**Hand-over: robot vacuum with mop pad and charging dock**

I visited a mail-order electronics house. They want a round robot vacuum that also drags a wet mop pad, for flats with hard floors and short rugs. Volume is 60,000 a year. The ex-works price aim is €85 with dock.

**Size**
- Passes under furniture 105 mm off the floor and through 370 mm gaps, soft brushes not counted.
- Robot at most 3 kg dry; dock at most 180 mm wide.

**Work**
- Maps rooms, also in the dark; sweeps along skirting boards.
- At least 4,500 Pa at the fan, 250 ml of dust, 320 ml of water, 250 mm mopped width. No puddle when it stops.
- At least 0.25 m/s. Door sills up to 18 mm.
- 35 W in use, for at least an hour; recharged within 6 hours.

**Safety**
- Stops at stairs, and at a touch of 4 N on the nose.
- Wheels stop when it is lifted. A software hang must not leave motors running.
- IEC 60335-1 and 60335-2-2.

**Must fit**
- Their spare battery pack: 14.4 V, 3,200 mAh, 37.4 × 37.4 × 72 mm, 205 g, changed with a screwdriver.
- Their 19 V, 1 A adapter, 5.5 × 2.1 mm plug.
- An emptying station they may sell later. It needs a 42 × 22 mm suction port at the rear centre, 26 mm above the floor, and two contact faces 90 mm apart at 60 mm height. The station itself is not our job.

Dust and water are emptied without tools or turning the robot over.

We are a plastics moulder with hand assembly. We can't cut gears, and we don't build motors, fans or optics.

# The design

## What the numbers ask for

With a full tank the robot weighs 2.6 + 0.32 = 2.9 kg, or 29 N. A wet cloth pressed down with 5 N drags with about 2.5 N. Allowing 1.5 N for rolling, each wheel needs 2 N × 33 mm = 0.07 N·m to cruise. The pack holds 14.4 × 3.2 = 46 Wh, which is 79 minutes at 35 W.

The price aim shapes the layout from the start: brushed motors for wheels and roller, one side brush, and a mop that is simply dragged.

## Seeing in the dark under a 105 mm sofa

A camera needs light, so I choose a bought laser scanner. Behind the bumper it would see only forward. On top it sees all round, but costs height: the lid lies at 75 mm and the turret cap at 94 mm. The cap stands on four narrow pillars screwed to the deck.

## Dust and water leave by the rear

A bin lifted out through the lid would leave the mop behind, because the 278 mm mop plate is wider than the 262 mm bay. A drawer at the rear takes dust, water and mop out together, and puts the emptying port where the station wants it.

The dust room lies in the middle. Its front part under the filter holds 110 × 45 × 25.5 mm and the rear part 110 × 31 × 46 mm, about 280 ml together. Two water wings flank it: 4,650 mm² × 38 mm × 2 = 353 ml, less about 9 ml for the pump's pocket.

A gravity drip would go on wetting the floor at rest, so a small pump with check valves feeds four holes over the cloth. Its channels fork twice, so every hole lies equally far from the inlet. The cloth is 282 mm wide, and the plate's front turns up by 30° to ride over rug edges.

## Wheels beside their motors

A motor in line with the wheel would start at the tyre's inner face, 101 mm from the centre, and at 32.6 mm long reach to 68 mm. The roller's gear case already stands there, from 83 to 96 mm. I therefore put the motor ahead of the tyre and the gears outboard, in a swinging arm.

Three stages of 12 to 46 teeth give 56:1. At 87 rpm the 66 mm wheel runs at 0.30 m/s. The drive gives 0.15 N·m rated and 0.4 N·m at its current limit, against 0.07 N·m needed.

The arm rises 1.4° and drops 28°, about 25 mm at the wheel. A spring pull of about 9.3 N, 39.8 mm above the pivot, gives 7.3 N at the tyre 51 mm behind it. With a grip of 0.8 the tyre slips at 0.19 N·m, so the floor normally limits the thrust before the motor does.

The most loaded teeth are the last 12-tooth pinion's. At the limit they carry 0.4 / 0.0138 = 29 N, about 47 MPa with a form factor of 0.3; at rated torque it is 18 MPa. Clusters are acetal on steel pins, while pinions and output gears are PA6. A 688 ball bearing carries each output. Both arms share the same gears, which saves tools.

## A roller that follows the floor

A roller fixed to the chassis would lose the floor whenever the body tilts. The head therefore floats on two pins beside its air throat. It moves 3.5 mm at the roller and rests on the floor by its own 2.3 N. A foam seal takes up the movement.

The brushed motor drives through 6.6:1 to 1,300 rpm with 0.045 N·m rated, which is 6 W from a 9 W motor. Rubber blades alternate with bristle strips.

One side brush at the front right reaches 45 mm beyond the shell there, and 14 mm beyond it straight out to the side. The wall sensor sits on the same flank, so the robot follows walls on that side.

Air passes from roller to bin, filter, duct and fan, so the bought 5,000 Pa blower sees only filtered air. It exhausts through foam into the shell and out by the side vents.

## Touch, stairs and a hung controller

The front half of the shell is a bumper that slides back 4 mm. Two steel leaves hold it out with 1.5 N and reach about 2.6 N when the switches trip. Ribs take harder blows. Four downward sensors watch for stairs. A switch in each wheel housing trips in the last 3° of the arm's drop and stops the wheels. The wheel, brush and fan motors hang on one switched rail, which goes dead whenever the controller is reset by its watchdog or the power key. Scanner and pump run on 5 V, outside that rail; a switch that the same reset opens isn't in their supply yet.

## Moulding, cutting and stamping

At 60,000 a year nearly every structural piece is moulded, mostly in ABS. That asks for 2 mm walls, 0.6° of draft and rounded inside corners. Slides form the shell's vents and the bumper's openings. Seals are die-cut from foam. Charging pads are stamped brass, and the dock's springs phosphor bronze. Motors, fan, scanner, pump, sensors and pack are bought.

## Leads that can't be swapped

The main board lies over the front half with all but one of its sockets along its edges. Those side by side on the rear edge have different numbers of ways. Leads to the wheel arms and brush head have slack. Scanner and key leads carry 120 mm loops, so they can be plugged in while the top shell stands open.

## Building and opening it

Wheel modules, brush head, caster, bin and dock are built aside. The chassis takes pads, speaker, caster, brush head, side-brush motor, fan and duct, then the wheel modules, sensors and board. The top shell closes with seven screws from below. Bumper, lower strip and lid follow, then pack, roller and side brush.

The owner slides out the bin, unsnaps the roller guard, and reaches the pack through a door with one screw. A wheel module comes out after three screws, but only once lid, bumper and shell are off. That is workshop work.

## Check against the brief

- **Height and width:** met, 94 mm and 332 mm over the rubbing strip.
- **Mass:** met at 2.6 kg dry.
- **Dock width:** met, 153 mm.
- **Water, dust, mopped width:** met, about 345 ml, 280 ml gross and 282 mm.
- **Puddles:** to be tested. The full tank stands 40 mm above the drip's outlet, a head that the pump's check valves must hold, or an anti-siphon valve is needed.
- **Speed:** met at 0.30 m/s.
- **Mapping and skirting boards:** to be tested.
- **Suction:** met by the fan's rating, 5,000 Pa. What reaches the roller is to be tested, as the bin's outlet is 29 × 9.5 mm, tighter than the fan's 24 mm inlet.
- **Power and running time:** to be tested. The motors' ratings, with scanner and pump, add up to 42.5 W, so 35 W relies on part load.
- **Recharge:** to be tested. At 0.8 A it takes 4 hours plus the final taper.
- **18 mm sills:** missed for square ones. The bumper's upright face starts just under 15 mm, and a higher edge trips it. Sloped sills are to be tested, as grip is limited. At a grip of 0.8, a friction angle of 39°, a wheel climbs such an edge only with a radius of 18 / (1 − cos 39°) = 81 mm, which can't fit under the lid. Square ones need a loose ramp on each side, so I ask the buyer whether sloped sills and ramps are enough.
- **4 N touch:** to be tested; about 3 N estimated, 2.6 N from the leaves and 0.2 N from each switch.
- **Stairs, lifting, software hang, standards:** lifting is provided for, to be tested. A hang leaves scanner and pump fed until their switch is in. The standards aren't shown: fire resistance and faults of motors and charger have to be worked out. The front stair sensors lie only 7.6 mm ahead of the caster's contact, but 15.7 N of grip and drag stops 2.9 kg from 0.30 m/s in 8.3 mm, plus their delay, so they must move forward. No sensor looks down behind the wheels, so the controller lets the robot back only over floor it has just crossed, and the manual keeps the dock away from stairs.
- **Emptying:** met; the bin slides out by hand.
- **Pack and adapter:** adapter met, at 0.8 A × 16.8 V = 13 W of its 19 W. The well leaves the pack only 0.4 mm in width, so I ask the buyer for its tolerance.
- **Station:** port met at 42 × 22 mm, 26 mm up, and contact faces at 90 mm apart, 60 mm up; charging through them missed. The strips need leads to the charging input, with two more poles between bin and bay. A dry way for them past latch, lid seal and water wings has to be worked out.
- **€85:** not costed; a priced parts list must follow. Brushed motors, shared gears, one side brush and the dragged mop serve it.

Three more weak spots stay open. The turret has no touch switch, so furniture between 75 and 94 mm high can catch it; one must be added. The exhaust has no duct to the vents, so the heat round the board has to be worked out. The bumper clears the dock's springs by only 0.2 mm, and its lower strip needs notches over them.

The model below has neither the rear strips' leads nor ramps for sills; the leads, the 5 V switch, the turret's touch switch, the lower strip's notches, the stair sensors' move, the proofs still open above and the buyer's answers must come before its release.

design.py (build123d, millimetres) builds the pieces and their assembly, and ends with product, the parts list, where each made piece names the folder of its shop programs. Its other words: bodies: what moves as one, the first standing still; joins: how the copies of a body hold; joints: a tree, each at 0 in the pose drawn; stops: copies that meet at the end of a range; couples: gears, screws, belts and cables; followers: pushed along until they touch; rolls: how it runs on the floor; springs: their two ends; cables: drawn only; order: each copy with the way it comes from, and how far; show: about six seconds of the product at work; along: threaded on before the wire is fixed; bends: pressed aside as the other moves; limbs: a latch, tab or flap that bends as part of its piece; yearly: how many are made in a year; spec: the ratings, loads, sizes and flows of such a product; drives: what moves each axis; tools: tool points with their payload. Part 1 of 4:

FILE: design.py
"""X points to the robot's right, y forward, z up from the floor under the turret."""

import functools
import math

from build123d import *


# Mouldings and screws
WALL, DRAFT, LAND = 2, 0.6, 2.5
LEAN = math.tan(math.radians(DRAFT))
CORNER, ROOT = WALL / 2, WALL / 4  # radii of the inside corners between walls, and at the roots of ribs
SHUT_OFF = 3  # degrees that a mould's halves lean where they shut on each other
BOSS, PILOT, CLEAR = 6, 2.3, 3.2  # for 2.9 mm thread-forming screws
SMALL_BOSS, SMALL_PILOT, SMALL_CLEAR = 4.8, 1.75, 2.5  # for 2.2 mm ones
SHORT_PILOT = 1.55  # for 2 mm ones
PIN_SEAT = 1.98  # locates a 2 mm gear pin
SMALL_PIN, CASTER_PIN, PIVOT_PIN, KNURL = 2, 3, 4, 0.18  # pins in plain holes, and how much thicker their knurl is
FLANGE_D = 9  # head of the flange screws
SWITCH_HOLES, SWITCH_HIGH, SWITCH_HINGE = 3.25, 5.8, (-5.4, 5.3, 2.9)  # of the 13 x 6 microswitch, and its lever's root
SHORT_LEVER, LONG_LEVER, LEVER_T = 10.8, 21, 0.3
SWITCH_REST, SWITCH_HELD, SWITCH_FLAT = 12.5, 3.6, 2  # the lever's angles; the contact changes over at 9 degrees

# Body
R, RUB_R, RIM_R, LID_R = 163, 166, 157, 151
PAN_Z, HEM_Z, RIM_Z, LID_Z, TOP_Z = 10, 14, 74, 75, 94
DECK_Z, DECK_R, BAND_Z, BAND_R = 70.5, 144.5, 67.4, 152  # deck under the lid and the lower band round it
SHELL_END, BUMPER_END = -7, 3
NOSE_R, TAIL_R = 149, 160.7  # the chassis ahead of and behind the bumper's ends
RAMP_Y, RAMP_R, RAMP = -40, 139, 8  # the underside rises to the nose as a cone
BULGE, BULGE_R = (-10, 48.7), 44  # its axis in (y, z)
SHELL_SCREWS = [(147, -14.5), (-147, -14.5), (45, 141.3), (-45, 141.3), (-118, 78), (140, -64), (-140, -64)]
WELL_Z = 55  # top of the screw wells
RIBS = [  # across the floor, by their ends and height
    (-76, 22, 19.9, 21.2, 40), (18, 19.3, 20.5, 94, 44), (18.5, 27, 45, 46.3, 43), (18.5, 27, 75, 76.3, 43),
    *((x - 0.65, x + 0.65, -59.5, -49.5, 40) for x in (-86, -43, 43, 86)),
]
RAMP_RIBS = [(-96.5, -95.2, 70, 106.5, 18), (-96, -41, 105.2, 106.5, 32), (-99, -76, 58.2, 59.5, 24), (68, 99, 58.2, 59.5, 24)]  # where the floor rises
VENT_COLUMNS = [(-33, -14), (-54, -36), (-73.5, -56.5), (-92, -76)]
VENT_Z, VENT_PITCH, VENT_ROWS, VENT_HIGH = 31.5, 4.9, 6, 2.2
TURRET_R, COLLAR_R, COLLAR_Z, VISOR_Z, PILLAR_R = 37, 39, 78.5, 87.5, 34
PILLARS = [45, 135, 225, 315]
GROOVE_R, GROOVE = 49.5, 2.5
KEY_Y, KEY_LONG, KEY_WIDE, KEY_ROOT, KEY_STEM, LAMP_Y = 111, 62, 22, 3, 18, 63
KEY_FRAME = 16.7  # half its width: the deck's window clears the gate's vestige
KEY_SWITCH, KEY_GAP = 1.6, 0.4  # height of the B3U tact switch, which trips after 0.15, and the stem's gap over it

# Bumper
STROKE, BUMPER_Z, LEDGE_Z, STRIP_R = 4, 15.7, 69.7, 153
STRIP_SCREWS = [(158, a) for a in (2.2, 28, 56, 81, 99, 124, 152, 177.8)]  # radius, angle
STRIP_HEAD_Z, STRIP_BOSS_Z, BUMPER_BOSS_Z, GUIDE_PIN = 15.2, 16.4, 26, (154.4, 17)
SWAY, GUIDE_RAMP = 2.5, 40  # pushed on a flank, the bumper gives sideways, and a ramp leads its pin rearward
WINDOW_Z, WINDOW_WIDE, WINDOW_HIGH = 50, 70, 16
EYE_Y, EYE_Z, EYE_WIDE, EYE_HIGH = 28.5, 45, 18, 36
NOSE_Y, LEAF_X, LEAF_Z, LEAF_WIDE, LEAF_T = 150.2, 11, 35, 8, 0.3
LEAF_RUNS, LEAF_FREE = [15, -4, 31, 44, 5], 4  # runs and bends as it sits; the first bend is 4 degrees more when free: 0.75 N at rest, 1.3 N as the switch trips
BUMPER_SWITCH, BUMPER_STOP = (141, 66, 21.5), 75  # radius, angle and height of the switch; angle of the stop rib beside it

# Underside
DOOR_X, DOOR_Y, DOOR_SCREW, DOOR_TONGUE = (26.5, 68.5), (22.5, 99.5), (21.5, 60.5), (38, 52)
DOOR_HEAD_Z, DOOR_CUP_Z, PACK_Z, BATTERY_ROOF = 12.5, 14, 14.4, 52.5
CELL_D, PACK_WIDE, PACK_LONG, PACK_END, PACK_SOCKET = 18.8, 37.4, 72, 6.5, 23  # the sleeved pack, its end cap and the top of the socket in it
PAD_X, PAD_Y, PAD_Z, PAD_LONG, PAD_WIDE = 45, 120, 12.7, 23, 17
CONTACT_T, CONTACT_BEND, CONTACT_TAB = 0.4, 0.5, 2.5
PAD_RUNS, PAD_LEG, PLINTH = [2.2, 90, PAD_WIDE + 1], 5, 3.2  # leg, bend and face of a clinched contact
SIDE_CLIFF, FRONT_CLIFF = (151.5, 14, 28, 8), (147.3, 53, 14, 6)  # radius, angle, length, width
SIDE_CLIFF_Z, FRONT_CLIFF_Z = 18, 20.5  # rims of their pockets
CASTER_Y, CASTER_R, CASTER_ROOF, CASTER_TOP, TRAIL, CASTER_WHEEL = 118, 24.5, 30, 44, 8, 11
BRUSH, BRUSH_R, BRUSH_Z, BRUSH_DROOP, DISH_Z = (107, 88), 70, 10, 12, 16
BRISTLE_ROOT, BRISTLE_T, BRISTLE_WIDE, BRUSH_ARM = 19, 1.4, 5, 28
BRUSH_ARMS, BRUSH_POSE = [0, 120, 240], 90
BRUSH_MOTOR, BRUSH_SCREWS, BRUSH_SEAT = (90, 84), [(97, 103), (117, 71)], 22

# Drive wheels; the gear arm's places are given as (y, z) from the axle
TRACK, AXLE_Y, WHEEL_R, TYRE_WIDE, HUB_R, TREADS = 219, -5, 33, 17, 30.2, 24
WELL_X, WELL_Y, WELL_TOP, HOOD_Z = (100, 137.5), (-43, 58), 26, 67
ARM_X, ARM_DEEP, ARM_R, CASE_WALL = 119, 13.2, 16.4, 1.8
MODULE, SMALL, LARGE, FACE, LEVEL, SHIFT = 0.6, 12, 46, 3.4, 3.7, 0.3
GEAR_PIN, GEAR_PIN_FEET = 14, {1: -1.3, 2: 1.2}  # length, and where each stands in the arm
ARM_BENDS = [-7.7, 15, 37.7]  # directions from each gear to the one that drives it
PIVOT, RISE, DROP, SPRING_EYE, SPRING_LONG = (51, -12), 1.4, 28, (42, 27.8), 70
PIVOT_LUGS, PIVOT_HUB = ((101.4, 104.8), (136.3, 139.5)), (-14, 17.1)  # the housing's two lugs in x, and the arm's hub between them
PIVOT_CORE, PIVOT_BORE = 3.9, 4.1  # the hub is cored with draft and drilled straight, so that the arm can't cock on its pin
GUSSET_X, GUSSET_Y, GUSSET_Z = (102.2, 104.6), (50, 67), (33, 41, 60)  # on the inner lug: its faces, its ends, and the heights of its toe, knee and top
ARM_SCREWS = [(19, 17.3), (54.5, -1.7), (-7.7, 16.2)]
HOOD_SCREWS = [(106, -50.3), (130, -50.3), (108, 65.3)]
DROP_SWITCH, SUSPENSION_COIL = (123.6, 25, 64.6), (5.5, 0.6)
MOTOR_D, MOTOR_HOLES, MOTOR_SHAFT, MOTOR_GRIP = 27.7, 8, 2.3, 1.4  # face of the 365 and 385 motors, and the wall under their screws

# Roller; the gear case's places are given as (y, z) from the roller's axis
ROLLER_Y, ROLLER_Z, ROLLER_R, CORE_R, CORE_HALF, CHAMBER_R = -13, 19, 20, 11, 75.5, 20.5
SLOT_Z, SLOT_DEEP, SLOT_WIDE, SLOT_SKEW = 8.6, 4, 1.5, 6.6
GUARD_X, GUARD_Y, MOUTH_X = (-94.5, 83), (-45, 15), 80
GUARD_TONGUES, GUARD_CATCHES = [-55, 45], [-72, 70]
LIP_Y, LIP_Z, LIP_T = ROLLER_Y - CHAMBER_R - 2, (-0.3, 8.8), 1  # the rubber lip behind the mouth
HEAD_PIVOT, HEAD_LIFT, HEAD_FORK, CRADLE_X, CRADLE_SCREW = (-54, 31.5), 4.8, (50, 57), 59.3, 64.8  # the head floats 3.5 mm about the throat
HEAD_REST = 1.15  # a level floor carries the head this far above its lower stop
HEAD_SCREW, HEAD_TAB = (88, 18.5), (74, 24.5)  # of the stop that ends its lift, and the corner of the tab that meets it
CASE_X, CASE_DEEP, CASE_LEAN = 83, 10.6, 70
FIRST, SECOND = (0.8, 15, 46), (0.7, 12, 26)  # module and teeth of the two stages
CASE_MOUNTS, CASE_SCREWS = [(-11.6, 29.9), (27.5, 14)], [(-17.9, 18.1), (24, 0.5), (-14, -1.5)]
THROAT_X, THROAT_Z, THROAT_END, SEAL_Y = 30, (24, 39), -55.1, -60.3

# Air, scanner and boards
FAN, FAN_R, FAN_Z, FAN_EARS = (-38, 62), 36, (17.5, 43.5), [80, 215, 330]
FAN_EAR_Z, GROMMET = FAN_Z[0] + 6, (7, 4.8, 1)  # outside, neck and flange of the rubber mounts
DUCT_X, DUCT_Y, DUCT_Z, DUCT_SCREWS, OUTLET_Z = (-71, -37), -60.7, (45.5, 67), [(-76, -53), (-14, 62)], (55, 64.5)
SCANNER_EAR, SCANNER_Z, SCANNER_MOTOR_Y, BELT_Z, BELT_PULLEYS = 28, 63, -44, 66.5, (27, 4.5)
BOARD_Z, BOARD_T = 57, 1.6
BOARD_OUTLINE = [(-16, 42), (74, 42), (74, 112), (46, 132), (-46, 132), (-74, 112), (-74, 84), (-16, 84)]
BOARD_SCREWS = [(27.7, 56), (67.3, 78), (17, 126), (-17, 126)]
KEY_BOARD_Z, KEY_BOARD_T, KEY_BOARD_OUTLINE = 67.6, 1, [(-24.5, 58), (24.5, 58), (24.5, 135), (-24.5, 135)]
KEY_BOARD_SCREWS = [(x, KEY_Y + y) for x in (-20.5, 20.5) for y in (-KEY_STEM, KEY_STEM)]
SOCKETS = {  # ways, the mouth's place and the way that it faces; neighbours differ in their ways, so that their leads can't be swapped
    "Scanner": (4, 0, 42, -90), "Fan": (7, 17, 42, -90), "Pump": (3, 36, 42, -90), "Roller": (2, 49, 42, -90), "Battery": (5, 62, 42, -90),
    "Right wheel": (6, 74, 93, 0), "Side brush": (2, 74, 106, 0), "Charge": (2, 30, 132, 90), "Right sensor": (8, 60, 122, 54.5), "Receiver": (4, 0, 132, 90),
    "Left sensor": (5, -60, 122, 125.5), "Speaker": (2, -74, 106, 180), "Left wheel": (6, -74, 93, 180), "Key": (5, 0, 63, 90),
}
KEY_SOCKET, PLUG_HIGH = (0, 92), 4.8
RECEIVER_SCREW, WALL_SENSOR_SCREW, SENSOR_PEG, SPEAKER = (0, 136, 44), (144.5, 12, 34), 6.2, (-146, -38, 43)

# Bin, tank and mop
BIN_X, BIN_Y, BIN_SEAM, BIN_TOP, TANK_FLOOR, BIN_PULL = 130.5, -62, 54, 66.5, 12.1, 230
DUST_X, DUST_FLOOR, PASSAGE_Z, SHAFT_X, SHAFT_Y, SHELF_Z = 55, 18.5, 20, 23.3, -144, 40
PORT_X, PORT_Y, PORT_Z = 21, -160, (15, 37)
LATCH_X, LATCH_Z, LATCH_TRAVEL, LATCH_SPRING, LATCH_SCREW = 13, (43.5, 66), 3.5, (19.6, -150.6), (26, -151)
RAIL_X, RAIL_Y, RAIL_T, WING_Z, HOOK_Z = 15.3, -150.3, 2.6, 51, 69.2  # the latch's rails, wings and hook
LATCH_COIL = (5.5, 0.5)  # outside and wire
STRIP_ANGLE, STRIP_Z, STRIP_SEAT, STRIP_TAB = 16.1, 59.8, 162, (26, 64)
STRIP_RUNS, STRIP_WIDE = [0.8, 90, 27], 5.5
HINGE, HINGE_LUG, HINGE_PIN_X, LID_OPEN = (-65, 64), (105, 125), 117.7, 241.5
LID_CATCH = (LATCH_SCREW[0] + FLANGE_D / 2, LATCH_SCREW[1])  # the lid's detents snap under these heads
FILTER_Y, FILTER_Z, FILLER, PUMP, PICKUP, DRIP, BIN_PLUG = -110, 44, (-95, -90), (76, -74.5, 45), (100.5, -71.3), (75, -100), (76, 49)
FINGER_HOLE, DETENT_WIDE = (68, -132), 8
TANK_VENT, HOSE, HOSE_SEAT, FILTER_FRAME = (115, -85), 2.2, 2.05, (DUST_X - 1, FILTER_Y + 0.9, BIN_Y - 3.6)
LID_SEAL, BAY_SEAL, HEAD_SEAL, SEAL_WIDE, HEAD_FLANGE = 1.5, 2.5, 4, 1.8, 3.5  # soft open-cell foam, squeezed by a quarter
LID_SEAL_Z = BIN_SEAM + 0.74 * LID_SEAL
LID_RIBS = [  # one loop shuts the dust room, the other leads the clean air to the outlet
    (DUST_X + 0.7, DUST_X + 2.3, SHAFT_Y + 0.9, BIN_Y - 3.7), (-DUST_X - 2.3, -DUST_X - 0.7, SHAFT_Y + 0.9, FILTER_Y + 2), (-DUST_X - 2, DUST_X + 2, SHAFT_Y + 0.9, SHAFT_Y + 2.5),
    (DUCT_X[0] + 0.1, DUST_X + 2, FILTER_Y + 1.3, FILTER_Y + 2.9), (DUCT_X[0] + 0.1, DUCT_X[0] + 1.7, FILTER_Y + 2, BIN_Y - 2),
    (DUCT_X[1] - 1.7, DUST_X + 2, BIN_Y - 5.3, BIN_Y - 3.7), (DUCT_X[1] - 1.7, DUCT_X[1] - 0.1, BIN_Y - 5, BIN_Y - 2),
]
MOP_R, MOP_X, MOP_Z, MOP_NOTCH, MOP_HEM = 164, 139, 2, (56, -142), 2.5
MOP_KNEE, MOP_RAMP, MOP_BEND, MOP_NOSE = -68, 30, 10, 11.5  # the front turns up like a ski: where, by how much, its radius and its straight run
MOP_ROLLER, MOP_ROLLER_R = (37, -151.5, 5.1), 4  # they stand clear of a level floor, and carry the tail on a sill
MOP_HOOK, MOP_CATCH, MOP_POSTS = (47, -80), (40, -118), [(20, -82), (95, -82), (62, -134)]
MOP_HOLES, MOP_ROWS = (28, 84), (DRIP[1], DRIP[1] + 6, DRIP[1] + 12)  # the water's channels fork twice, so all four holes lie equally far from the drip

# Dock
DOCK_Y, DOCK_WIDE, DOCK_DEEP, DOCK_SEAM, DOCK_TOP, DOCK_FOOT = 214, 153, 49, 30, 80, 1
DOCK_RAMP, DOCK_SCREW_X, DOCK_WELL_Z, DOCK_LAMP = (100, 150, 9), 55, 62, (0, DOCK_Y + 14)
DOCK_CONTACT_Y, DOCK_CONTACT_Z, DOCK_CONTACT_T, DOCK_CONTACT_WIDE = 157, 2.5, 0.6, 9
DOCK_CONTACT_RUNS = [12, 16.4, 35, -50, 12]  # unloaded: the bumper passes over it, and the pad presses it down by 1 mm with 1 N
DOCK_BOARD_Z, DOCK_BOARD_SCREWS, DOCK_JACK = 44, [(14.5, DOCK_Y + 1), (-14.5, DOCK_Y + 1)], (40, DOCK_Y + 9)
BEACON_X, BEACON_Y, BEACON_MASK, BEACON_SLIT = 5.5, DOCK_Y + 2, DOCK_Y - 21.5, 2  # three infrared lamps, and the mask that parts their beams
DOCK_BOARD_OUTLINE = [(-32, DOCK_Y - 17), (32, DOCK_Y - 17), (32, DOCK_Y + 18), (-32, DOCK_Y + 18)]
DOCK_SOCKET_X, DOCK_SOCKET_Y = 32, DOCK_Y + 9
LEAVE = 240  # how far the robot backs off before it starts to clean
DOCK_FEET = [(56, DOCK_Y + 15), (-56, DOCK_Y + 15), (66, 115), (-66, 115)]


def polar(r, angle, centre=(0, 0)):
    return centre[0] + r * math.cos(math.radians(angle)), centre[1] + r * math.sin(math.radians(angle))


def swung(point, centre, angle):
    """A point turned anticlockwise about a centre."""
    return polar(math.dist(point, centre), math.degrees(math.atan2(point[1] - centre[1], point[0] - centre[0])) + angle, centre)


def chain(steps):
    """Gear centres, from the output's at the origin, by (distance, direction)."""
    centres = [(0, 0)]
    for distance, direction in steps:
        centres.append(polar(distance, direction, centres[-1]))
    return centres


ARM_GEARS = chain((MODULE * (SMALL + LARGE) / 2, a) for a in ARM_BENDS)
CASE_GEARS = chain((m * (a + b) / 2, CASE_LEAN) for m, a, b in (SECOND, FIRST))
PIVOT_Y, PIVOT_Z = AXLE_Y + PIVOT[0], WHEEL_R + PIVOT[1]
ALONG_X = Plane((0, 0, 0), x_dir=(0, 1, 0), z_dir=(1, 0, 0))  # sketches in (y, z)
ALONG_Y = Plane.XZ  # sketches in (x, z); heights count rearward
SPRING_HOOK = (ARM_X + ARM_DEEP + CASE_WALL / 2, AXLE_Y + SPRING_EYE[0] - 0.25 - SPRING_LONG, WHEEL_R + SPRING_EYE[1])  # the suspension spring's rear end
SPRING_POST = (SPRING_HOOK[0], SPRING_HOOK[1] + 1.85)


# Outlines and drafted features that the mouldings are built from
def outline(points, r=0):
    face = Face(Wire.make_polygon(points))
    return face.fillet_2d(r, face.vertices()) if r else face


def rectangle(x0, x1, y0, y1, r=0):
    x0, x1, y0, y1 = *sorted((x0, x1)), *sorted((y0, y1))
    return outline([(x0, y0), (x1, y0), (x1, y1), (x0, y1)], r)


def circle(x, y, d):
    return Face(Wire.make_circle(d / 2, Plane((x, y, 0))))


def hexagon(flats):
    return outline([polar(flats / math.sqrt(3), 30 + 60 * k) for k in range(6)])


def hull(*circles):
    """The outline that a string takes round circles (x, y, r), given anticlockwise."""
    pairs = list(zip(circles, circles[1:] + circles[:1]))
    ways = [math.degrees(math.atan2(b[1] - a[1], b[0] - a[0]) - math.acos((a[2] - b[2]) / math.dist(a[:2], b[:2]))) for a, b in pairs]
    edges = []
    for (a, b), before, way in zip(pairs, ways[-1:] + ways, ways):
        edges.append(Edge.make_three_point_arc(*(polar(a[2], before + (way - before) % 360 * k / 2, a) for k in range(3))))
        edges.append(Edge.make_line(polar(a[2], way, a), polar(b[2], way, b)))
    return Face(Wire(edges))


def oblong(x, y, wide, high):
    r = min(wide, high) / 2
    return hull((x - wide / 2 + r, y - high / 2 + r, r), (x + wide / 2 - r, y + high / 2 - r, r))


def sector(r0, r1, a0, a1):
    arcs = [Edge.make_three_point_arc(polar(r, a), polar(r, (a0 + a1) / 2), polar(r, b)) for r, a, b in ((r1, a0, a1), (r0, a1, a0))]
    return Face(Wire([arcs[0], Edge.make_line(polar(r1, a1), polar(r0, a1)), arcs[1], Edge.make_line(polar(r0, a0), polar(r1, a0))]))


def prism(face, z0, z1, draft=DRAFT):
    """The outline at z0, drawn to z1 and narrowing by the draft on its way."""
    solid = Solid.extrude(Pos(0, 0, z0) * face.face(), (0, 0, z1 - z0))
    sides = [f for f in solid.faces() if abs(f.normal_at().Z) < 0.01]
    return solid.draft(sides, Plane((0, 0, z0), z_dir=(0, 0, z1 - z0)), draft) if draft else solid


def block(x0, x1, y0, y1, z0, z1, draft=DRAFT, r=0):
    return prism(rectangle(x0, x1, y0, y1, r), z0, z1, draft)


def box(x0, x1, y0, y1, z0, z1, r=0):
    return block(x0, x1, y0, y1, z0, z1, 0, r)


def post(x, y, d, z0, z1, draft=DRAFT):
    return prism(circle(x, y, d), z0, z1, draft)


def pin(x, y, d, z0, z1):
    return post(x, y, d, z0, z1, 0)


def rod(y, z, d, x0, x1):
    return ALONG_X * pin(y, z, d, x0, x1)


def across(points, x0, x1):
    """A profile of (y, z) points, drawn along x."""
    return ALONG_X * prism(outline(points), x0, x1, 0)


def ahead(face, y0, y1, draft=0):
    """An outline in (x, z), drawn along y."""
    return ALONG_Y * prism(face, -y0, -y1, draft)


def turned(points, x=0, y=0):
    """A profile of (r, z) points, revolved about the upright through x, y."""
    return Pos(x, y) * Solid.revolve(Plane.XZ * outline(points), 360, Axis.Z).rotate(Axis.Z, -90)


def led_in(x, y, z0, z1, wall):
    """A hole from z0 to z1 with a lead-in; wall: its radii, by their depth."""
    way, mouth = math.copysign(1, z1 - z0), wall[0][0] + 0.3
    return turned([(0, z0 - way), (mouth, z0 - way), (mouth, z0), *((r, z0 + deep * way) for r, deep in wall), (0, z1)], x, y)


def bore(x, y, z0, z1, d):
    return led_in(x, y, z0, z1, [(d / 2, 0.3), (d / 2, abs(z1 - z0))])


def pilot(x, y, z0, z1, d=PILOT):
    """A screw's drafted pilot hole."""
    return led_in(x, y, z0, z1, [(d / 2, 0.3), (d / 2 - abs(z1 - z0) * LEAN, abs(z1 - z0))])


def seat(x, y, z0, z1, d):
    """A drafted hole that ends in a straight land."""
    deep = abs(z1 - z0)
    return led_in(x, y, z0, z1, [(d / 2 + 0.1 + (deep - LAND) * LEAN, 0.3), (d / 2, deep - LAND), (d / 2, deep)])


def bearing_seat(z0, z1, d):
    """A loose bore whose crush ribs grip the outer ring."""
    way = math.copysign(1, z1 - z0)
    rib = [(0, z0 + 0.4 * way), (0.2, z0 + 0.4 * way), (0.57, z0 + 1.4 * way), (0.62, z1 + way), (0, z1 + way)]
    return pilot(0, 0, z0, z1, d + 0.3) - [turned(rib, *polar(d / 2 + 0.5, 15 + 30 * k)) for k in range(12)]


def switch_posts(high):
    """Under a microswitch: one post for its screw, and one with a peg."""
    return [post(-SWITCH_HOLES, 0, 4.2, -high, 0), post(SWITCH_HOLES, 0, 4.2, -high, 0), pin(SWITCH_HOLES, 0, 1.9, -1, LAND)]


def switch_pilot():
    return pilot(-SWITCH_HOLES, 0, 0, -4.7, 1.45)


def bumper_switch_place():
    """The right one faces outward, so that it feels the flank as well as the nose."""
    r, angle, z = BUMPER_SWITCH
    return Location((*polar(r, angle), z), (0, 0, angle - 90))


def drop_switch_place():
    """The right one hangs under the roof of its wheel housing."""
    return Location(DROP_SWITCH, (0, 180, 0))


def inside_corners(part, low=-R, high=R):
    """The edges between two heights along which faces meet in a sharp hollow corner."""
    sides = {}
    for face in part.faces():
        for edge in face.edges():
            sides.setdefault(edge, []).append((face.normal_at(edge @ 0.5), edge % 0.5))
    hollow = ShapeList(edge for edge, pair in sides.items() if pair[0][0].cross(pair[-1][0]).dot(pair[0][1]) < -0.5)
    return hollow.filter_by_position(Axis.Z, low - 0.01, high + 0.01)


def coved(room, mouth, r=CORNER):
    """A pocket with its corners rounded, but for those round its mouth, which is its lowest (0) or its highest (-1) face."""
    rim = room.edges().group_by(Axis.Z)[mouth]
    return room.fillet(r, [edge for edge in room.edges() if edge not in rim])


def both(*solids):
    return [*solids, *(s.mirror(Plane.YZ) for s in solids)]


def skin(z, inset=0):
    """Radius of the drafted outer wall at a height."""
    return R - inset - (z - HEM_Z) * LEAN


def drum(inset, z0, z1):
    return Solid.make_cone(skin(z0, inset), skin(z1, inset), z1 - z0, Plane((0, 0, z0), x_dir=(0, 1, 0), z_dir=(0, 0, 1)))


def teeth(module, count, shift):
    """A 20 degree involute gear with 0.1 of backlash to its mate; one tooth points along x."""
    pitch = module * count / 2
    base, root, tip = pitch * math.cos(math.radians(20)), pitch + module * (shift - 1.25), pitch + module * (shift + 1)
    involute = lambda r: math.tan(math.acos(min(base / r, 1))) - math.acos(min(base / r, 1))
    thick = module * (math.pi / 2 + 2 * shift * math.tan(math.radians(20))) - 0.05
    half = lambda r: math.degrees(thick / 2 / pitch + involute(pitch) - involute(r))
    start = max(root, base)
    flank = [start, (start + tip) / 2, tip]
    edges = []
    for k in range(count):
        a, b = 360 * k / count, 360 * (k + 1) / count
        edges += [Edge.make_three_point_arc(*(polar(r, a + way * half(r)) for r in flank)) for way in (-1, 1)]
        edges.append(Edge.make_line(polar(tip, a - half(tip)), polar(tip, a + half(tip))))
        gap = [polar(start, a + half(start)), polar(start, b - half(start))]
        edges.append(Edge.make_three_point_arc(gap[0], polar(root, (a + b) / 2), gap[1]) if root < base else Edge.make_line(*gap))
    face = Face(Wire.combine(edges)[0])
    return face if face.normal_at().Z > 0 else -face


def folded(runs, thick, radius, wide):
    """A bent strip that starts along x with its underside on z = 0; runs are lengths and bends in turn, up being positive."""
    at, way, sides = (0, thick / 2), 0, ([], [])
    for k, run in enumerate(runs):
        if k % 2:
            side = math.copysign(90, run)
            centre = polar(radius + thick / 2, way + side, at)
            stations = [(polar(radius + thick / 2, way - side + run * f, centre), way + run * f) for f in (0, 0.5, 1)]
        else:
            stations = [(at, way), (polar(run, way, at), way)]
        for edges, turn in zip(sides, (-90, 90)):
            points = [polar(thick / 2, w + turn, p) for p, w in stations]
            edges.append(Edge.make_three_point_arc(*points) if k % 2 else Edge.make_line(*points))
        at, way = stations[-1]
    ends = [Edge.make_line((0, 0), (0, thick)), Edge.make_line(polar(thick / 2, way - 90, at), polar(thick / 2, way + 90, at))]
    return ahead(Face(Wire.combine(sides[0] + sides[1] + ends)[0]), -wide / 2, wide / 2)


def staple(runs, wide, closed):
    """A contact's face on z = 0 with two legs up, and their tabs bent in (closed) or still straight."""
    leg, _, span = runs
    tab = [90, CONTACT_TAB] if closed else []
    leg += 0 if closed else math.pi / 2 * (CONTACT_BEND + CONTACT_T / 2) + CONTACT_TAB
    return both(folded([span / 2, 90, leg, *tab], CONTACT_T, CONTACT_BEND, wide))


# Chassis
def nose_ramp(inset):
    z = PAN_Z + inset
    return turned([(0, z), (RAMP_R, z), (RAMP_R + 100, z + 100 * math.tan(math.radians(RAMP))), (RAMP_R + 100, 130), (0, 130)], 0, RAMP_Y)


def bulge(inset):
    """Under the roller's gear case."""
    return rod(*BULGE, 2 * (BULGE_R - inset), GUARD_X[1] - 1, WELL_X[0] - inset + 0.5)


@functools.cache
def pan(inset):
    """All that lies above the underside, raised by inset."""
    z = PAN_Z + inset
    hem = turned([(0, z - 8), (128, z - 8), (194, z + 16), (194, 120), (0, 120)])
    dish = turned([(0, z - 3), (46, z - 3), (25, DISH_Z + inset), (0, DISH_Z + inset)], *BRUSH)
    return ((nose_ramp(inset) & hem) - dish + bulge(inset)).solid()


def battery_room(grown):
    return block(DOOR_X[0] + 1.7 - grown, DOOR_X[1] - 1.7 + grown, DOOR_Y[0] + 1.8 - grown, DOOR_Y[1] - 1.8 + grown, 5, BATTERY_ROOF + grown, r=0.8 + grown)


def battery_window():
    """The way for the pack's leads and the door's tongue."""
    return block(DOOR_X[1] - 1.9, DOOR_X[1] + 4, DOOR_Y[0] + 5.7, DOOR_TONGUE[1], PAN_Z + WALL, 60, -SHUT_OFF)


def caster_socket(grown):
    return post(0, CASTER_Y, 2 * (CASTER_R + grown) + 0.3, 5, CASTER_ROOF + grown)


def screw_wells(grown):
    return [*(post(x, y, 7.4 + 1.7 * grown, 5, WELL_Z - WALL + grown) for x, y in SHELL_SCREWS), pin(*HEAD_SCREW, 6.5 + 1.5 * grown, 5, 13 + grown)]


def cliff_place(cliff, side, z=0):
    angle = cliff[1] if side > 0 else 180 - cliff[1]
    return Location((*polar(cliff[0], angle), z), (0, 0, angle))


def pad_place(side):
    return Location((side * PAD_X, PAD_Y, PAD_Z), (RAMP, 0, 0))


def well_outline(grown):
    (x0, x1), (y0, y1) = WELL_X, WELL_Y
    return outline([(x0 - grown, y0 - grown), (x1 + grown, y0 - grown), (x1 + grown, y1 - 4 + grown / 2), (x1 - 3.5 + grown / 2, y1 + grown), (x0 - grown, y1 + grown)])


def plug_outline(grown=0):
    return oblong(*BIN_PLUG, 12 + 2 * grown, 6 + 2 * grown)


def door_outline(gap):
    plate = rectangle(DOOR_X[0] + gap, DOOR_X[1] - gap, DOOR_Y[0] + gap, DOOR_Y[1] - gap, 2)
    return plate + oblong(DOOR_SCREW[0] + 3, DOOR_SCREW[1], 16 - 2 * gap, 10 - 2 * gap)


def guide_slot():
    """The right guide pin rests in the corner between a flat and the ramp."""
    (x, y), r = GUIDE_PIN, 1.52
    corner = x - r * math.tan(math.radians(45 - GUIDE_RAMP / 2))
    inner = x - r - SWAY
    return outline([(R, y + r), (corner, y + r), (inner, y + r - (corner - inner) / math.tan(math.radians(GUIDE_RAMP))), (inner, y - r - STROKE), (R, y - r - STROKE)])


def throat(grown=0):
    return rectangle(-THROAT_X - grown, THROAT_X + grown, THROAT_Z[0] - grown, THROAT_Z[1] + grown, 2 + grown)


def bay_mouth():
    """The throat's way through the bay's wall, and the recess for its seal."""
    return [ahead(throat(), BIN_Y - 2, THROAT_END), ahead(throat(SEAL_WIDE + 0.3), BIN_Y - 2, SEAL_Y)]


@functools.cache
def make_chassis():
    (x0, x1), (y0, y1) = WELL_X, WELL_Y
    bay_x, bay_y = BIN_X + 0.5, BIN_Y + 0.8
    (head_y, head_z), cradle_z = HEAD_PIVOT, HEAD_PIVOT[1] + CASTER_PIN / 2 + 0.1
    dropped_arm = arm_place(1) * prism(arm_outline(), -0.5, ARM_DEEP + CASE_WALL + 0.3, 0).rotate(Axis((*PIVOT, 0), (0, 0, 1)), DROP)
    wheel_wells = both(prism(well_outline(WALL + 0.25), 4, WELL_TOP) - prism(well_outline(0), PAN_Z + 1, 30, -DRAFT) - prism(well_outline(0), 0, PAN_Z + 1, 0))
    plan = pin(0, 0, 2 * NOSE_R, 2, 30).fuse(*both(pin(0, 0, 2 * TAIL_R, 2, 30) & box(0, 170, -170, SHELL_END, 0, 30)))
    with BuildPart() as chassis:
        # battery well, wheel wells, caster socket, the bay's walls and the ribs, rounded into the floor
        add([pin(0, 0, 2 * R, 2, PAN_Z + WALL) - bulge(WALL), battery_room(WALL)])
        fillet(inside_corners(chassis.part, PAN_Z + WALL), WALL)  # wider, to bridge the door's rebate
        add([*wheel_wells, caster_socket(WALL), block(-bay_x - 2.4, bay_x + 2.4, bay_y, bay_y + 2.6, 8, 67), *both(block(bay_x, bay_x + 2.4, -86, bay_y + 2.6, 8, 67))])
        fillet(inside_corners(chassis.part, PAN_Z + WALL), CORNER)
        add([block(*rib, 8, -DRAFT) for rib in RIBS])
        fillet(inside_corners(chassis.part, PAN_Z + WALL, 30).filter_by_position(Axis.X, -90, 90), ROOT)
        # the floor's ramp and rim, with the bin's bay cut out and ledges left for the bin to slide on
        add(pin(0, 0, 2 * R + 2, 2, PAN_Z + 2 * WALL) - plan, mode=Mode.SUBTRACT)
        add(plan - pan(WALL))
        add(block(DOOR_X[0] + 1, DOOR_X[1] + 2.8, 76, DOOR_Y[1] + 2.8, PAN_Z + 1, 18.5, 22, 4.8))  # on the ramp, a sloping foot bridges the door's rebate
        add([box(-bay_x, bay_x, -170, bay_y, 0, 30) - pin(0, 0, 298, 0, 30), box(-100, 100, -170, BIN_Y - 8, 0, 30)], mode=Mode.SUBTRACT)
        # walls of the nose, and the pad round the throat
        add([prism(sector(145.8, 148.5, *span), 8, BAND_Z) for span in ((-2, 3), (25, 34), (73.7, 82), (98, 106.3), (131, 143), (150, 155), (173, 182))])
        add(block(-19, 19, NOSE_Y - 3.4, NOSE_Y + 0.1, 14, LEAF_Z + 7))
        add(block(-THROAT_X - 6, THROAT_X + 6, bay_y + 1, bay_y + 3.3, 8, THROAT_Z[1] + 6))
        add([*bay_mouth(), block(DUCT_X[0] - 1.3, DUCT_X[1] + 1.3, -64, -56, DUCT_Z[0] - 0.5, 70, -DRAFT)], mode=Mode.SUBTRACT)
        add(both(box(108, 118, BIN_Y + 0.5, bay_y + 1, 11, 17)))  # the bin goes in to these stops to latch; its seals push it back on the hook
        add(screw_wells(WALL))
        # the sills that end the wheels' drop, and the cradles of the brush head
        add(both(box(ARM_X + 9, x1 + 0.5, 35.1, 37.5, 8, 15.5), block(CRADLE_X, CRADLE_X + 3.8, bay_y + 1, head_y + 3.8, 8, cradle_z)))
        # bosses, sensor pockets, switch seats and ribs
        bosses = [(s * x, y, 8, WELL_TOP) for x, y in HOOD_SCREWS for s in (1, -1)] + [(x, y, 12, BRUSH_SEAT + 4) for x, y in BRUSH_SCREWS]
        bosses += [(*polar(FAN_R + 6, a, FAN), 8, FAN_EAR_Z - GROMMET[2]) for a in FAN_EARS] + [(*RECEIVER_SCREW[:2], CASTER_ROOF + 1, RECEIVER_SCREW[2]), (*WALL_SENSOR_SCREW[:2], 8, WALL_SENSOR_SCREW[2])]
        bosses += [(x, y, CASTER_ROOF + 1, BOARD_Z) for x, y in BOARD_SCREWS[2:]] + [(s * CRADLE_SCREW, head_y, 8, cradle_z) for s in (1, -1)]
        add([post(x, y, BOSS, top, foot, -DRAFT) for x, y, foot, top in bosses] + [post(*DUCT_SCREWS[0], BOSS, DUCT_Z[0], 8, -DRAFT)] + [post(*at, BOSS - 0.4, BOARD_Z, 8, -DRAFT) for at in BOARD_SCREWS[:2]])
        for (x, y, z), foot in ((RECEIVER_SCREW, CASTER_ROOF + 1), (WALL_SENSOR_SCREW, 8)):  # a peg beside each screw aims its sensor
            add([post(x, y + SENSOR_PEG, 3.2, z, foot, -DRAFT), block(x - 0.7, x + 0.7, y + 2, y + SENSOR_PEG, z - 1, foot, -DRAFT), pin(x, y + SENSOR_PEG, 1.95, z - 1, z + 1.8)])
        add(both(*(block(x - 0.7, x + 0.7, y, y - math.copysign(6, y), WELL_TOP - 1, 8, -DRAFT) for x, y in HOOD_SCREWS)))
        add([post(0, CASTER_Y, 8.6, CASTER_ROOF + 1, CASTER_TOP), post(*DOOR_SCREW, BOSS + 0.3, 11, 24), post(*DOOR_SCREW, 12.6, 11, DOOR_CUP_Z + WALL)])
        add([block(-68, -54, 104.8, 107.4, 8, BOARD_Z), block(SPEAKER[0] - 2.6, SPEAKER[0] + 0.36, SPEAKER[1] - 16, SPEAKER[1] + 16, 8, SPEAKER[2] + 16)])
        for cliff, top in ((SIDE_CLIFF, SIDE_CLIFF_Z), (FRONT_CLIFF, FRONT_CLIFF_Z)):
            add(both(cliff_place(cliff, 1) * block(-cliff[3] / 2 - 1.4, cliff[3] / 2 + 1.4, -cliff[2] / 2 - 1.4, cliff[2] / 2 + 1.4, 8, top) & post(0, 0, 314.6, 8, 30)))
        add(both(*(bumper_switch_place() * p for p in switch_posts(9.5)), block(LEAF_X - 2.2, LEAF_X + 2.2, NOSE_Y - 9, NOSE_Y - 2, LEAF_Z + 2.4, 14, -DRAFT)))
        add(block(-1.2, 1.2, NOSE_Y - 1, R - WALL - STROKE - 0.03, HEM_Z, LEAF_Z + 4))  # the bumper lands on this rib, or on the stop beside a switch
        add(both(Rot(0, 0, BUMPER_STOP) * block(NOSE_R - 2, R - WALL - STROKE + 0.05, -1.2, 1.2, HEM_Z, LEAF_Z - 6)))
        add(both(*(cliff_place(FRONT_CLIFF, 1) * block(*span, 8, FRONT_CLIFF_Z) for span in ((3.3, 4.8, 1, 11.6), (-6, 4.5, 10, 11.5)))))
        add(both(box(146.5, GUIDE_PIN[0] + SWAY, GUIDE_PIN[1] - 7.5, GUIDE_PIN[1] + 4, BUMPER_Z + 0.3, BUMPER_Z + 2.3), prism(sector(145.6, NOSE_R, 2, 8.6), 8, BUMPER_Z + 2.3, 0)))  # lugs that guide the bumper
        add([*(block(*rib, 8, -DRAFT) for rib in RAMP_RIBS), *(Pos(*FAN) * prism(sector(FAN_R + 1.5, FAN_R + 2.8, *span), FAN_Z[1] - 2, 8, -DRAFT) for span in ((3, 72), (88, 106), (170, 207)))])
        add(pan(0), mode=Mode.INTERSECT)
        add([pad_place(s) * box(-12.5, 12.5, -14.5, 14.5, CONTACT_T, CONTACT_T + PLINTH, 4) for s in (1, -1)])
        add(turned([(10.8, DISH_Z - 1.6), (12.6, DISH_Z - 1.6), (13, DISH_Z + 1), (10.6, DISH_Z + 1)], *BRUSH) & pin(0, 0, 2 * NOSE_R - 1, 0, 30))
        # openings
        add([coved(battery_room(0), 0, 0.75 * CORNER), coved(caster_socket(0), 0), *screw_wells(0)], mode=Mode.SUBTRACT)
        add([post(x, y, 4.8, BATTERY_ROOF + 1, BATTERY_ROOF - 3.4) for x, y in BOARD_SCREWS[:2]])  # in the well's corners, clear of the round pack
        add([prism(door_outline(0), 5, 20, 0) - pan(WALL), pin(*DOOR_SCREW, 9.3, 11, DOOR_CUP_Z), battery_window()], mode=Mode.SUBTRACT)
        add(pin(DOOR_SCREW[0] - 3.5, DOOR_SCREW[1], 9, 5, PAN_Z + 0.9), mode=Mode.SUBTRACT)  # a fingernail lifts the door here
        add([box(GUARD_X[0] - 0.2, GUARD_X[1] + 0.2, GUARD_Y[0], GUARD_Y[1] + 0.9, 0, 16), *(box(x - 5, x + 5, GUARD_Y[0] - 1.5, GUARD_Y[1], 0, 16) for x in GUARD_CATCHES), pin(*BRUSH, 8, 10, 20), pin(0, CASTER_Y, 4.15, 20, 50)], mode=Mode.SUBTRACT)
        add(both(*(prism(outline([(x0, y0), (121, y0), (121, -24.5), (x1, -24.5), (x1, 35), (x0, 33)]), PAN_Z + 1, z, -DRAFT) for z in (0, 16)), dropped_arm & box(x0, x1, 30, 39, 8, 17)), mode=Mode.SUBTRACT)
        add(both(*(cliff_place(c, 1) * (box(-c[3] / 2, c[3] / 2, -c[2] / 2, c[2] / 2, top - 3, top + 15) + block(-c[3] / 2 - 0.1, c[3] / 2 + 0.1, -c[2] / 2 - 0.1, c[2] / 2 + 0.1, top - 3, 5, -DRAFT)) for c, top in ((SIDE_CLIFF, SIDE_CLIFF_Z), (FRONT_CLIFF, FRONT_CLIFF_Z)))), mode=Mode.SUBTRACT)
        add(both(*(box(PAD_X + s * 9, PAD_X + s * 10.4, PAD_Y - 4, PAD_Y + 3.5, 8, 20) for s in (1, -1)), prism(guide_slot(), 15, 20, 0)), mode=Mode.SUBTRACT)
        add(both(block(x1 - 2, x1 + 2.5, PIVOT_Y - 4.6, PIVOT_Y + 4.6, PIVOT_Z - 4.4, 30, -DRAFT)), mode=Mode.SUBTRACT)  # room for the wheel housing's lug
        add(both(ALONG_X * prism(hull((head_y, head_z, 1.55), (head_y, head_z + 4, 1.6)), CRADLE_X - 1, CRADLE_X + 3.2, 0)), mode=Mode.SUBTRACT)
        add([*both(ahead(circle(LEAF_X, LEAF_Z, SMALL_PILOT), NOSE_Y - 7, NOSE_Y + 1)), rod(*SPEAKER[1:], 24, SPEAKER[0] - 4, SPEAKER[0] + 1)], mode=Mode.SUBTRACT)
        add([*both(box(3, 19.5, NOSE_Y - 0.2, NOSE_Y + 2, LEAF_Z - LEAF_WIDE / 2 - 0.1, 50), bumper_switch_place() * switch_pilot()), ahead(plug_outline(), -64, -56)], mode=Mode.SUBTRACT)
        # screw holes
        floor = lambda x, y: max(PAN_Z + max(math.hypot(x, y - RAMP_Y) - RAMP_R, 0) * math.tan(math.radians(RAMP)), DISH_Z - max(math.dist((x, y), BRUSH) - 25, 0) * 0.43)
        add([pilot(x, y, top, floor(x, y) + 1.4 if foot < 20 else foot + 0.2) for x, y, foot, top in bosses], mode=Mode.SUBTRACT)
        add([pilot(*DOOR_SCREW, DOOR_CUP_Z, 22.8), *(pin(x, y, CLEAR, 5, WELL_Z + 1) for x, y in SHELL_SCREWS), pin(*HEAD_SCREW, CLEAR, 5, 16)], mode=Mode.SUBTRACT)
        add([*(pilot(*at, BOARD_Z, BATTERY_ROOF - 2.4) for at in BOARD_SCREWS[:2]), pilot(*DUCT_SCREWS[0], DUCT_Z[0], DUCT_Z[0] - 11), post(*DUCT_SCREWS[0], 3.4, 5, DUCT_Z[0] - 12.5)], mode=Mode.SUBTRACT)
    return chassis.part


def make_battery_door():
    with BuildPart() as door:
        add(prism(door_outline(0.25), 5, 20, 0) & pan(0))
        add(pan(WALL), mode=Mode.SUBTRACT)
        x, (y0, y1) = DOOR_X[1], DOOR_TONGUE
        add([box(x - 3, x - 0.25, y0 + 0.5, y1 - 0.5, 11, 13.6), box(x - 3, x + 2, y0 + 0.5, y1 - 0.5, PAN_Z + WALL + 0.1, 13.6)])  # tongue
        add([box(DOOR_X[0] + 4, DOOR_X[1] - 5, y - 0.6, y + 0.6, 11, PACK_Z) for y in (34, 58, 80)])  # ribs under the pack
        add(pin(*DOOR_SCREW, 8.6, PAN_Z + 1, DOOR_CUP_Z))
        add([pin(*DOOR_SCREW, CLEAR, 5, 20), pin(*DOOR_SCREW, 6, 5, DOOR_HEAD_Z)], mode=Mode.SUBTRACT)
    return door.part


def make_charging_pad(closed=True):
    with BuildPart() as pad:
        with BuildSketch():
            RectangleRounded(PAD_WIDE, PAD_LONG, 2.5)
        extrude(amount=CONTACT_T)
        add(staple(PAD_RUNS, PAD_LEG, closed))  # legs that clinch it to the floor
    return pad.part


# Top shell, lid, keys and turret
def vent_slots(columns):
    return [box(120, 170, *span, z - VENT_HIGH / 2, z + VENT_HIGH / 2) for span in columns for z in (VENT_Z + k * VENT_PITCH for k in range(VENT_ROWS))]


def bay_opening(grown=0):
    return block(-BIN_X - 0.5 - grown, BIN_X + 0.5 + grown, -180, BIN_Y, HEM_Z - 1, BIN_TOP + 0.5 + grown)


@functools.cache
def make_top_shell():
    with BuildPart() as shell:
        # rear wall with its hollow rim, open for the bin
        add(turned([(BAND_R - 1, BAND_Z), (RIM_R + 1.8, BAND_Z), (RIM_R + 1.7, RIM_Z - WALL), (skin(RIM_Z - WALL, WALL), RIM_Z - WALL), (R - WALL, HEM_Z), (R, HEM_Z),
                    (skin(RIM_Z - 0.4), RIM_Z - 0.4), (skin(RIM_Z) - 0.4, RIM_Z), (RIM_R + 0.1, RIM_Z), (RIM_R, BAND_Z + WALL), (BAND_R - 1, BAND_Z + WALL)]))
        add([block(-180, 180, SHELL_END, 180, HEM_Z - 1, RIM_Z + 1, -DRAFT), bay_opening()], mode=Mode.SUBTRACT)
        add(both(*vent_slots(VENT_COLUMNS[:2])), mode=Mode.SUBTRACT)
        add(both(*(slot - drum(0.8, 20, 70) for slot in vent_slots(VENT_COLUMNS[2:]))), mode=Mode.SUBTRACT)  # the two rear columns are blind
        # deck, ribs and bosses
        add(turned([(31.5, DECK_Z), (DECK_R - WALL - 0.1, DECK_Z), (DECK_R - WALL, BAND_Z), (BAND_R, BAND_Z), (BAND_R, BAND_Z + WALL), (DECK_R, BAND_Z + WALL), (DECK_R - 0.1, LID_Z - WALL), (31.5, LID_Z - WALL)]))
        ribs = [block(x - 0.65, x + 0.65, -math.sqrt(143.5**2 - x * x), BIN_Y - 2, DECK_Z + 0.5, BAND_Z) for x in (-105, -75, -45, -15, 15, 45, 75, 105)]
        ribs += [block(-math.sqrt(143.5**2 - y * y), math.sqrt(143.5**2 - y * y), y - 0.65, y + 0.65, DECK_Z + 0.5, BAND_Z) for y in (-70, -95, -120)]
        ribs += [Rot(0, 0, a) * block(70, DECK_R - 1, -0.65, 0.65, DECK_Z + 0.5, BAND_Z + 0.6) for a in (30, 50, 68, 112, 130, 150)]
        add(ribs)
        add(pin(0, -STROKE, 2 * LID_R - 2.1, BAND_Z + 1, LEDGE_Z + 1.5) & box(-8, 8, DECK_R - 1, R, 0, TOP_Z))  # the bumper's ledge lands on this pad
        ears = [(x, y) for x in (-SCANNER_EAR, SCANNER_EAR) for y in (-SCANNER_EAR, SCANNER_EAR)]
        roof = lambda x, y: BAND_Z if math.hypot(x, y) > DECK_R else DECK_Z
        add([post(x, y, BOSS, WELL_Z, roof(x, y) + 0.5, -DRAFT) for x, y in SHELL_SCREWS] + [post(x, y, BOSS, SCANNER_Z, DECK_Z + 0.5, -DRAFT) for x, y in ears])
        add([post(x, y, SMALL_BOSS, KEY_BOARD_Z + KEY_BOARD_T, DECK_Z + 0.5, -DRAFT) for x, y in KEY_BOARD_SCREWS])
        add([pilot(x, y, WELL_Z, roof(x, y) + 0.6) for x, y in SHELL_SCREWS] + [pilot(x, y, SCANNER_Z, DECK_Z + 0.9) for x, y in ears], mode=Mode.SUBTRACT)
        add([pilot(x, y, KEY_BOARD_Z + KEY_BOARD_T, DECK_Z + 3, SHORT_PILOT) for x, y in KEY_BOARD_SCREWS] + [pin(*polar(PILLAR_R, a), SMALL_CLEAR, 69.5, 74) for a in PILLARS], mode=Mode.SUBTRACT)
        add(prism(oblong(0, KEY_Y, KEY_WIDE + 1, KEY_LONG + 1), LID_Z - WALL - 1.3, LID_Z, 0), mode=Mode.SUBTRACT)  # the keys' tips have 1.7 mm to travel
        add([box(-17.3, 17.3, KEY_Y - 29, KEY_Y + 29, 69.5, 74, 3), pin(0, LAMP_Y, 3, 69.5, 74), box(-9, 9, RAIL_Y - 0.02, SHAFT_Y - 0.8, 66, 70)], mode=Mode.SUBTRACT)  # keys, lamp, the latch's catch
        add(box(43, 98, -13, 9, 69.5, 74, 3), mode=Mode.SUBTRACT)  # the roller's motor rises into this window
    return shell.part

def make_lid():
    with BuildPart() as lid:
        add(turned([(COLLAR_R + 1.5, LID_Z - WALL), (LID_R - 1.8, LID_Z - WALL), (LID_R - 1.7, LEDGE_Z + 1.6), (LID_R, LEDGE_Z + 1.6), (LID_R - 0.1, LID_Z), (COLLAR_R + 0.2, LID_Z),
                    (COLLAR_R + 0.2, LID_Z - 0.7)]))  # the chamfer under its hole clears the gate's vestige on the turret
        chamfer(lid.edges().filter_by(GeomType.CIRCLE).group_by(Axis.Z)[-1].sort_by(SortBy.RADIUS)[-1], 0.5)
        with BuildSketch(Plane.XY.offset(LID_Z)):  # the U round turret and keys
            with Locations((0, 100)):
                SlotCenterToCenter(200, 2 * GROOVE_R, rotation=90)
                SlotCenterToCenter(200, 2 * (GROOVE_R - GROOVE), rotation=90, mode=Mode.SUBTRACT)
        extrude(amount=-0.4, mode=Mode.SUBTRACT)
        with BuildSketch(Plane.XY.offset(LID_Z)):
            with Locations((0, KEY_Y)):
                SlotOverall(KEY_LONG + 0.5, KEY_WIDE + 0.5, rotation=90)
            with Locations((0, LAMP_Y)):
                Circle(0.7)
        extrude(amount=-WALL, mode=Mode.SUBTRACT)
    return lid.part


def make_key_strip():
    under, low = LID_Z - 1.6, LID_Z - 3.2
    with BuildPart() as keys:
        with BuildSketch(Plane.XY.offset(under)):
            with Locations((0, KEY_Y)):
                SlotOverall(KEY_LONG, KEY_WIDE, rotation=90)
                Rectangle(KEY_WIDE + 1, 0.6, mode=Mode.SUBTRACT)
        extrude(amount=LID_Z - under)
        for way in (1, -1):  # each key rocks on two torsion flexures
            y = KEY_Y + KEY_ROOT * way
            add([box(-KEY_WIDE / 2, KEY_WIDE / 2, y - 0.7, y + 0.7, low, under + 0.5), box(-15, 15, y - 0.7, y + 0.7, low, low + 1.15), post(0, KEY_Y + KEY_STEM * way, 2.5, KEY_BOARD_Z + KEY_BOARD_T + KEY_SWITCH + KEY_GAP, under + 0.5, -DRAFT)])
        add(both(box(14.6, KEY_FRAME, KEY_Y - 16, KEY_Y + 16, low, LID_Z - WALL)))
    return keys.part


def turret_room():
    """From the collar's inside to the visor's edge it leans by the shut-off angle"""
    foot, r = LID_Z - WALL, TURRET_R + (VISOR_Z - COLLAR_Z) * math.tan(math.radians(SHUT_OFF))
    return turned([(0, foot), (r + 0.06, foot), (r, COLLAR_Z), (TURRET_R, VISOR_Z), (0, VISOR_Z)])


def make_turret_cap():
    with BuildPart() as cap:
        rings = [p for r in range(2, 34) for p in ((r - 0.3, TOP_Z), (r, TOP_Z - 0.1), (r + 0.3, TOP_Z))]  # the spun finish
        add(turned([(0, TOP_Z), *rings, (TURRET_R - 2.5, TOP_Z), (TURRET_R - 0.1, TOP_Z - 2.2), (TURRET_R, VISOR_Z), (TURRET_R - 1.8, VISOR_Z), (TURRET_R - 2, TOP_Z - 3.2), (TURRET_R - 3.2, TOP_Z - WALL), (0, TOP_Z - WALL)]))
        foot = LID_Z - WALL
        add(turned([(0, foot), (COLLAR_R, foot), (COLLAR_R - 0.1, COLLAR_Z), (0, COLLAR_Z)]) - turret_room())
        web = block(PILLAR_R, COLLAR_R, -1.2, 1.2, foot, VISOR_Z, -DRAFT) & turret_room()
        for angle in PILLARS:
            add([Rot(0, 0, angle) * solid for solid in (prism(hull((PILLAR_R, 0, 2.2), (PILLAR_R - 2.6, 0, 1.1)), foot, TOP_Z - 1.9, -DRAFT), web)])
            add(pilot(*polar(PILLAR_R, angle), foot, foot + 17, SMALL_PILOT), mode=Mode.SUBTRACT)
    return cap.part


# Bumper
def front_half(start=BUMPER_END):
    return block(-180, 180, start, 180, HEM_Z - 1, RIM_Z + 1)


def window_outline(grown=0):
    return oblong(0, WINDOW_Z, WINDOW_WIDE + 2 * grown, WINDOW_HIGH + 2 * grown)


def wall_eye():
    return ALONG_X * prism(oblong(EYE_Y, EYE_Z, EYE_WIDE, EYE_HIGH), 150, 170, 0)


def under_slide():
    """The cone on which the bumper's bosses end, so that the mould's slide draws back off them."""
    return turned([(0, 10), (170, 10), (170, BUMPER_BOSS_Z + 1.5), (130, BUMPER_BOSS_Z - 5), (0, BUMPER_BOSS_Z - 5)])


@functools.cache
def make_bumper():
    with BuildPart() as bumper:
        add(turned([(LID_R - 1, LEDGE_Z + 0.3), (skin(LEDGE_Z, WALL), LEDGE_Z), (skin(BUMPER_Z, WALL), BUMPER_Z), (skin(BUMPER_Z), BUMPER_Z), (skin(RIM_Z - 0.4), RIM_Z - 0.4), (skin(RIM_Z) - 0.4, RIM_Z),
                    (RIM_R + 0.1, RIM_Z), (RIM_R, LEDGE_Z + 1.3), (LID_R - 1, LEDGE_Z + 1.3)]))
        add(front_half(), mode=Mode.INTERSECT)
        for r, angle in STRIP_SCREWS:
            add(Rot(0, 0, angle) * prism(hull((r, 0, SMALL_BOSS / 2), (R - 2.6, 0, 1.7)), STRIP_BOSS_Z, BUMPER_BOSS_Z + 2, -DRAFT) & under_slide())
        x, y = polar(LONG_LEVER, SWITCH_REST, SWITCH_HINGE)
        paddle = [block(*span, 0.5, 8, -DRAFT) for span in ((x - 4.6, x + 3.6, y + 0.35, y + 1.9), (x - 0.8, x + 0.8, y + 1, y + 9.9))]
        add(both(*(bumper_switch_place() * p & under_slide() for p in paddle)))  # paddles for the switches
        add([pilot(*polar(*at), STRIP_BOSS_Z, BUMPER_BOSS_Z - 2, SMALL_PILOT) for at in STRIP_SCREWS], mode=Mode.SUBTRACT)
        add([ahead(window_outline(), 150, 170), wall_eye()], mode=Mode.SUBTRACT)
        chamfer([e for e in bumper.edges(Select.LAST) if e.center().X > 150 and all(math.hypot(v.X, v.Y) > R - 1 for v in e.vertices())], 0.6)
    return bumper.part


def make_front_window():
    with BuildPart() as window:
        add(ahead(window_outline(-0.1), 150, 170) & drum(0.6, 30, 68))
        add(ahead(window_outline(2.5), 150, 170) & drum(WALL, 30, 68))  # flange behind the wall
        add(drum(WALL + 1.3, 29, 69), mode=Mode.SUBTRACT)
    return window.part


def make_rubbing_strip():
    low, high = 16.5, 28
    with BuildPart() as strip:
        add(turned([(skin(low), low), (RUB_R - 0.8, low), (RUB_R, low + 1.2), (RUB_R - 0.2, high - 3), (skin(high) + 0.7, high), (skin(high), high)]))
        add(ALONG_X * prism(rectangle(BUMPER_END + 6, 200, 0, high + 0.5, 5), -180, 180, 0), mode=Mode.INTERSECT)
    return strip.part


def make_lower_strip():
    with BuildPart() as strip:
        add(turned([(STRIP_R, HEM_Z - 0.6), (R - 3, HEM_Z - 0.6), (R, HEM_Z + 0.7), (R, BUMPER_Z), (STRIP_R, BUMPER_Z)]))
        add([pin(*polar(*at), 6.4, HEM_Z + 1, STRIP_BOSS_Z) & drum(WALL + 0.15, HEM_Z, 20) for at in STRIP_SCREWS])
        add(box(-180, 180, BUMPER_END, 180, 0, 30), mode=Mode.INTERSECT)
        add([*both(prism(sector(150, 160, 7.4, 22.4), 10, 20, 0), prism(sector(150, 155.3, 50, 54.6), 10, 20, 0)), pin(BRUSH[0], BRUSH[1] + 2, 32, 10, 20), box(-15, 15, 150, STRIP_R + 1, 10, 20)], mode=Mode.SUBTRACT)
        add(both(pin(*GUIDE_PIN, 3, HEM_Z, BUMPER_Z + 2.8)))
        for at in STRIP_SCREWS:
            add([pin(*polar(*at), SMALL_CLEAR, 10, 20), pin(*polar(*at), 4.6, 10, STRIP_HEAD_Z)], mode=Mode.SUBTRACT)
    return strip.part


def make_bumper_leaf():
    with BuildPart() as leaf:
        add(folded(LEAF_RUNS, LEAF_T, 2, LEAF_WIDE))
        with Locations((6, 0, LEAF_T)):
            Hole(SMALL_CLEAR / 2)
    return leaf.part


# Gears
def web_recess(hub, rim, z0, z1):
    return turned([(hub, z0), (rim, z0), (rim, z1), (hub, z1)])


def pinion(module, count, face):
    with BuildPart() as gear:
        extrude(teeth(module, count, SHIFT), amount=face)
        add(pin(0, 0, 5.6, -3, 1))
        add(bore(0, 0, -3, face + 1, MOTOR_SHAFT - 0.08), mode=Mode.SUBTRACT)  # pressed on the motor's shaft
    return gear.part


def cluster(small, large, face, axle):
    """A pinion (module, teeth) under a wheel, running on a steel pin."""
    top = 2 * face + 0.3
    with BuildPart() as gear:
        extrude(teeth(*small, SHIFT), amount=face + 0.3)
        add(prism(teeth(*large, -SHIFT), face + 0.3, top, 0))
        add([web_recess(axle / 2 + 1.4, large[0] * large[1] / 2 - 3, top - face + 2, top + 1), bore(0, 0, top, -1, axle + 0.1)], mode=Mode.SUBTRACT)
    return gear.part


def output_gear(module, count, face, reach, stub):
    """A wheel with its journal for a 688 bearing and a hexagon that carries the torque."""
    with BuildPart() as gear:
        add(prism(teeth(module, count, -SHIFT), 2, 2 + face, 0))
        add(web_recess(2.7, module * count / 2 - 3, 4, 10), mode=Mode.SUBTRACT)
        add([turned([(0, -5), (3.8, -5), (4.02, -4.6), (4.02, 0), (4.7, 0), (4.7, 2.5), (0, 2.5)]), prism(hexagon(6.5), -5, -5 - reach)])
        if stub:
            add(turned([(0, 4), (2.65, 4), (2.5, stub - 2.5), (2.5, stub - 0.3), (2.2, stub), (0, stub)]))
            add(pilot(0, 0, stub, 4), mode=Mode.SUBTRACT)
        add(pilot(0, 0, -5 - reach, 2.5), mode=Mode.SUBTRACT)
    return gear.part


def make_wheel_pinion():
    return pinion(MODULE, SMALL, FACE + 0.2)


def make_wheel_cluster():
    return cluster((MODULE, SMALL), (MODULE, LARGE), FACE, 2)


def make_wheel_gear():
    return output_gear(MODULE, LARGE, FACE, 8.2, ARM_DEEP + CASE_WALL)  # the hexagon ends short of the hub's floor, to clear the gate's vestige


def make_roller_pinion():
    return pinion(*FIRST[:2], 4.2)


def make_roller_cluster():
    return cluster(SECOND[:2], FIRST[::2], 4, 3)


def make_roller_gear():
    return output_gear(*SECOND[::2], 4, 5, 0)


# Wheel modules
def arm_outline(inset=0):
    return hull(*((*at, ARM_R - inset) for at in ARM_GEARS[:3]), (*ARM_GEARS[3], 13 - inset))


def motor_holes(at, way):
    return [polar(MOTOR_HOLES, way + turn, at) for turn in (90, -90)]
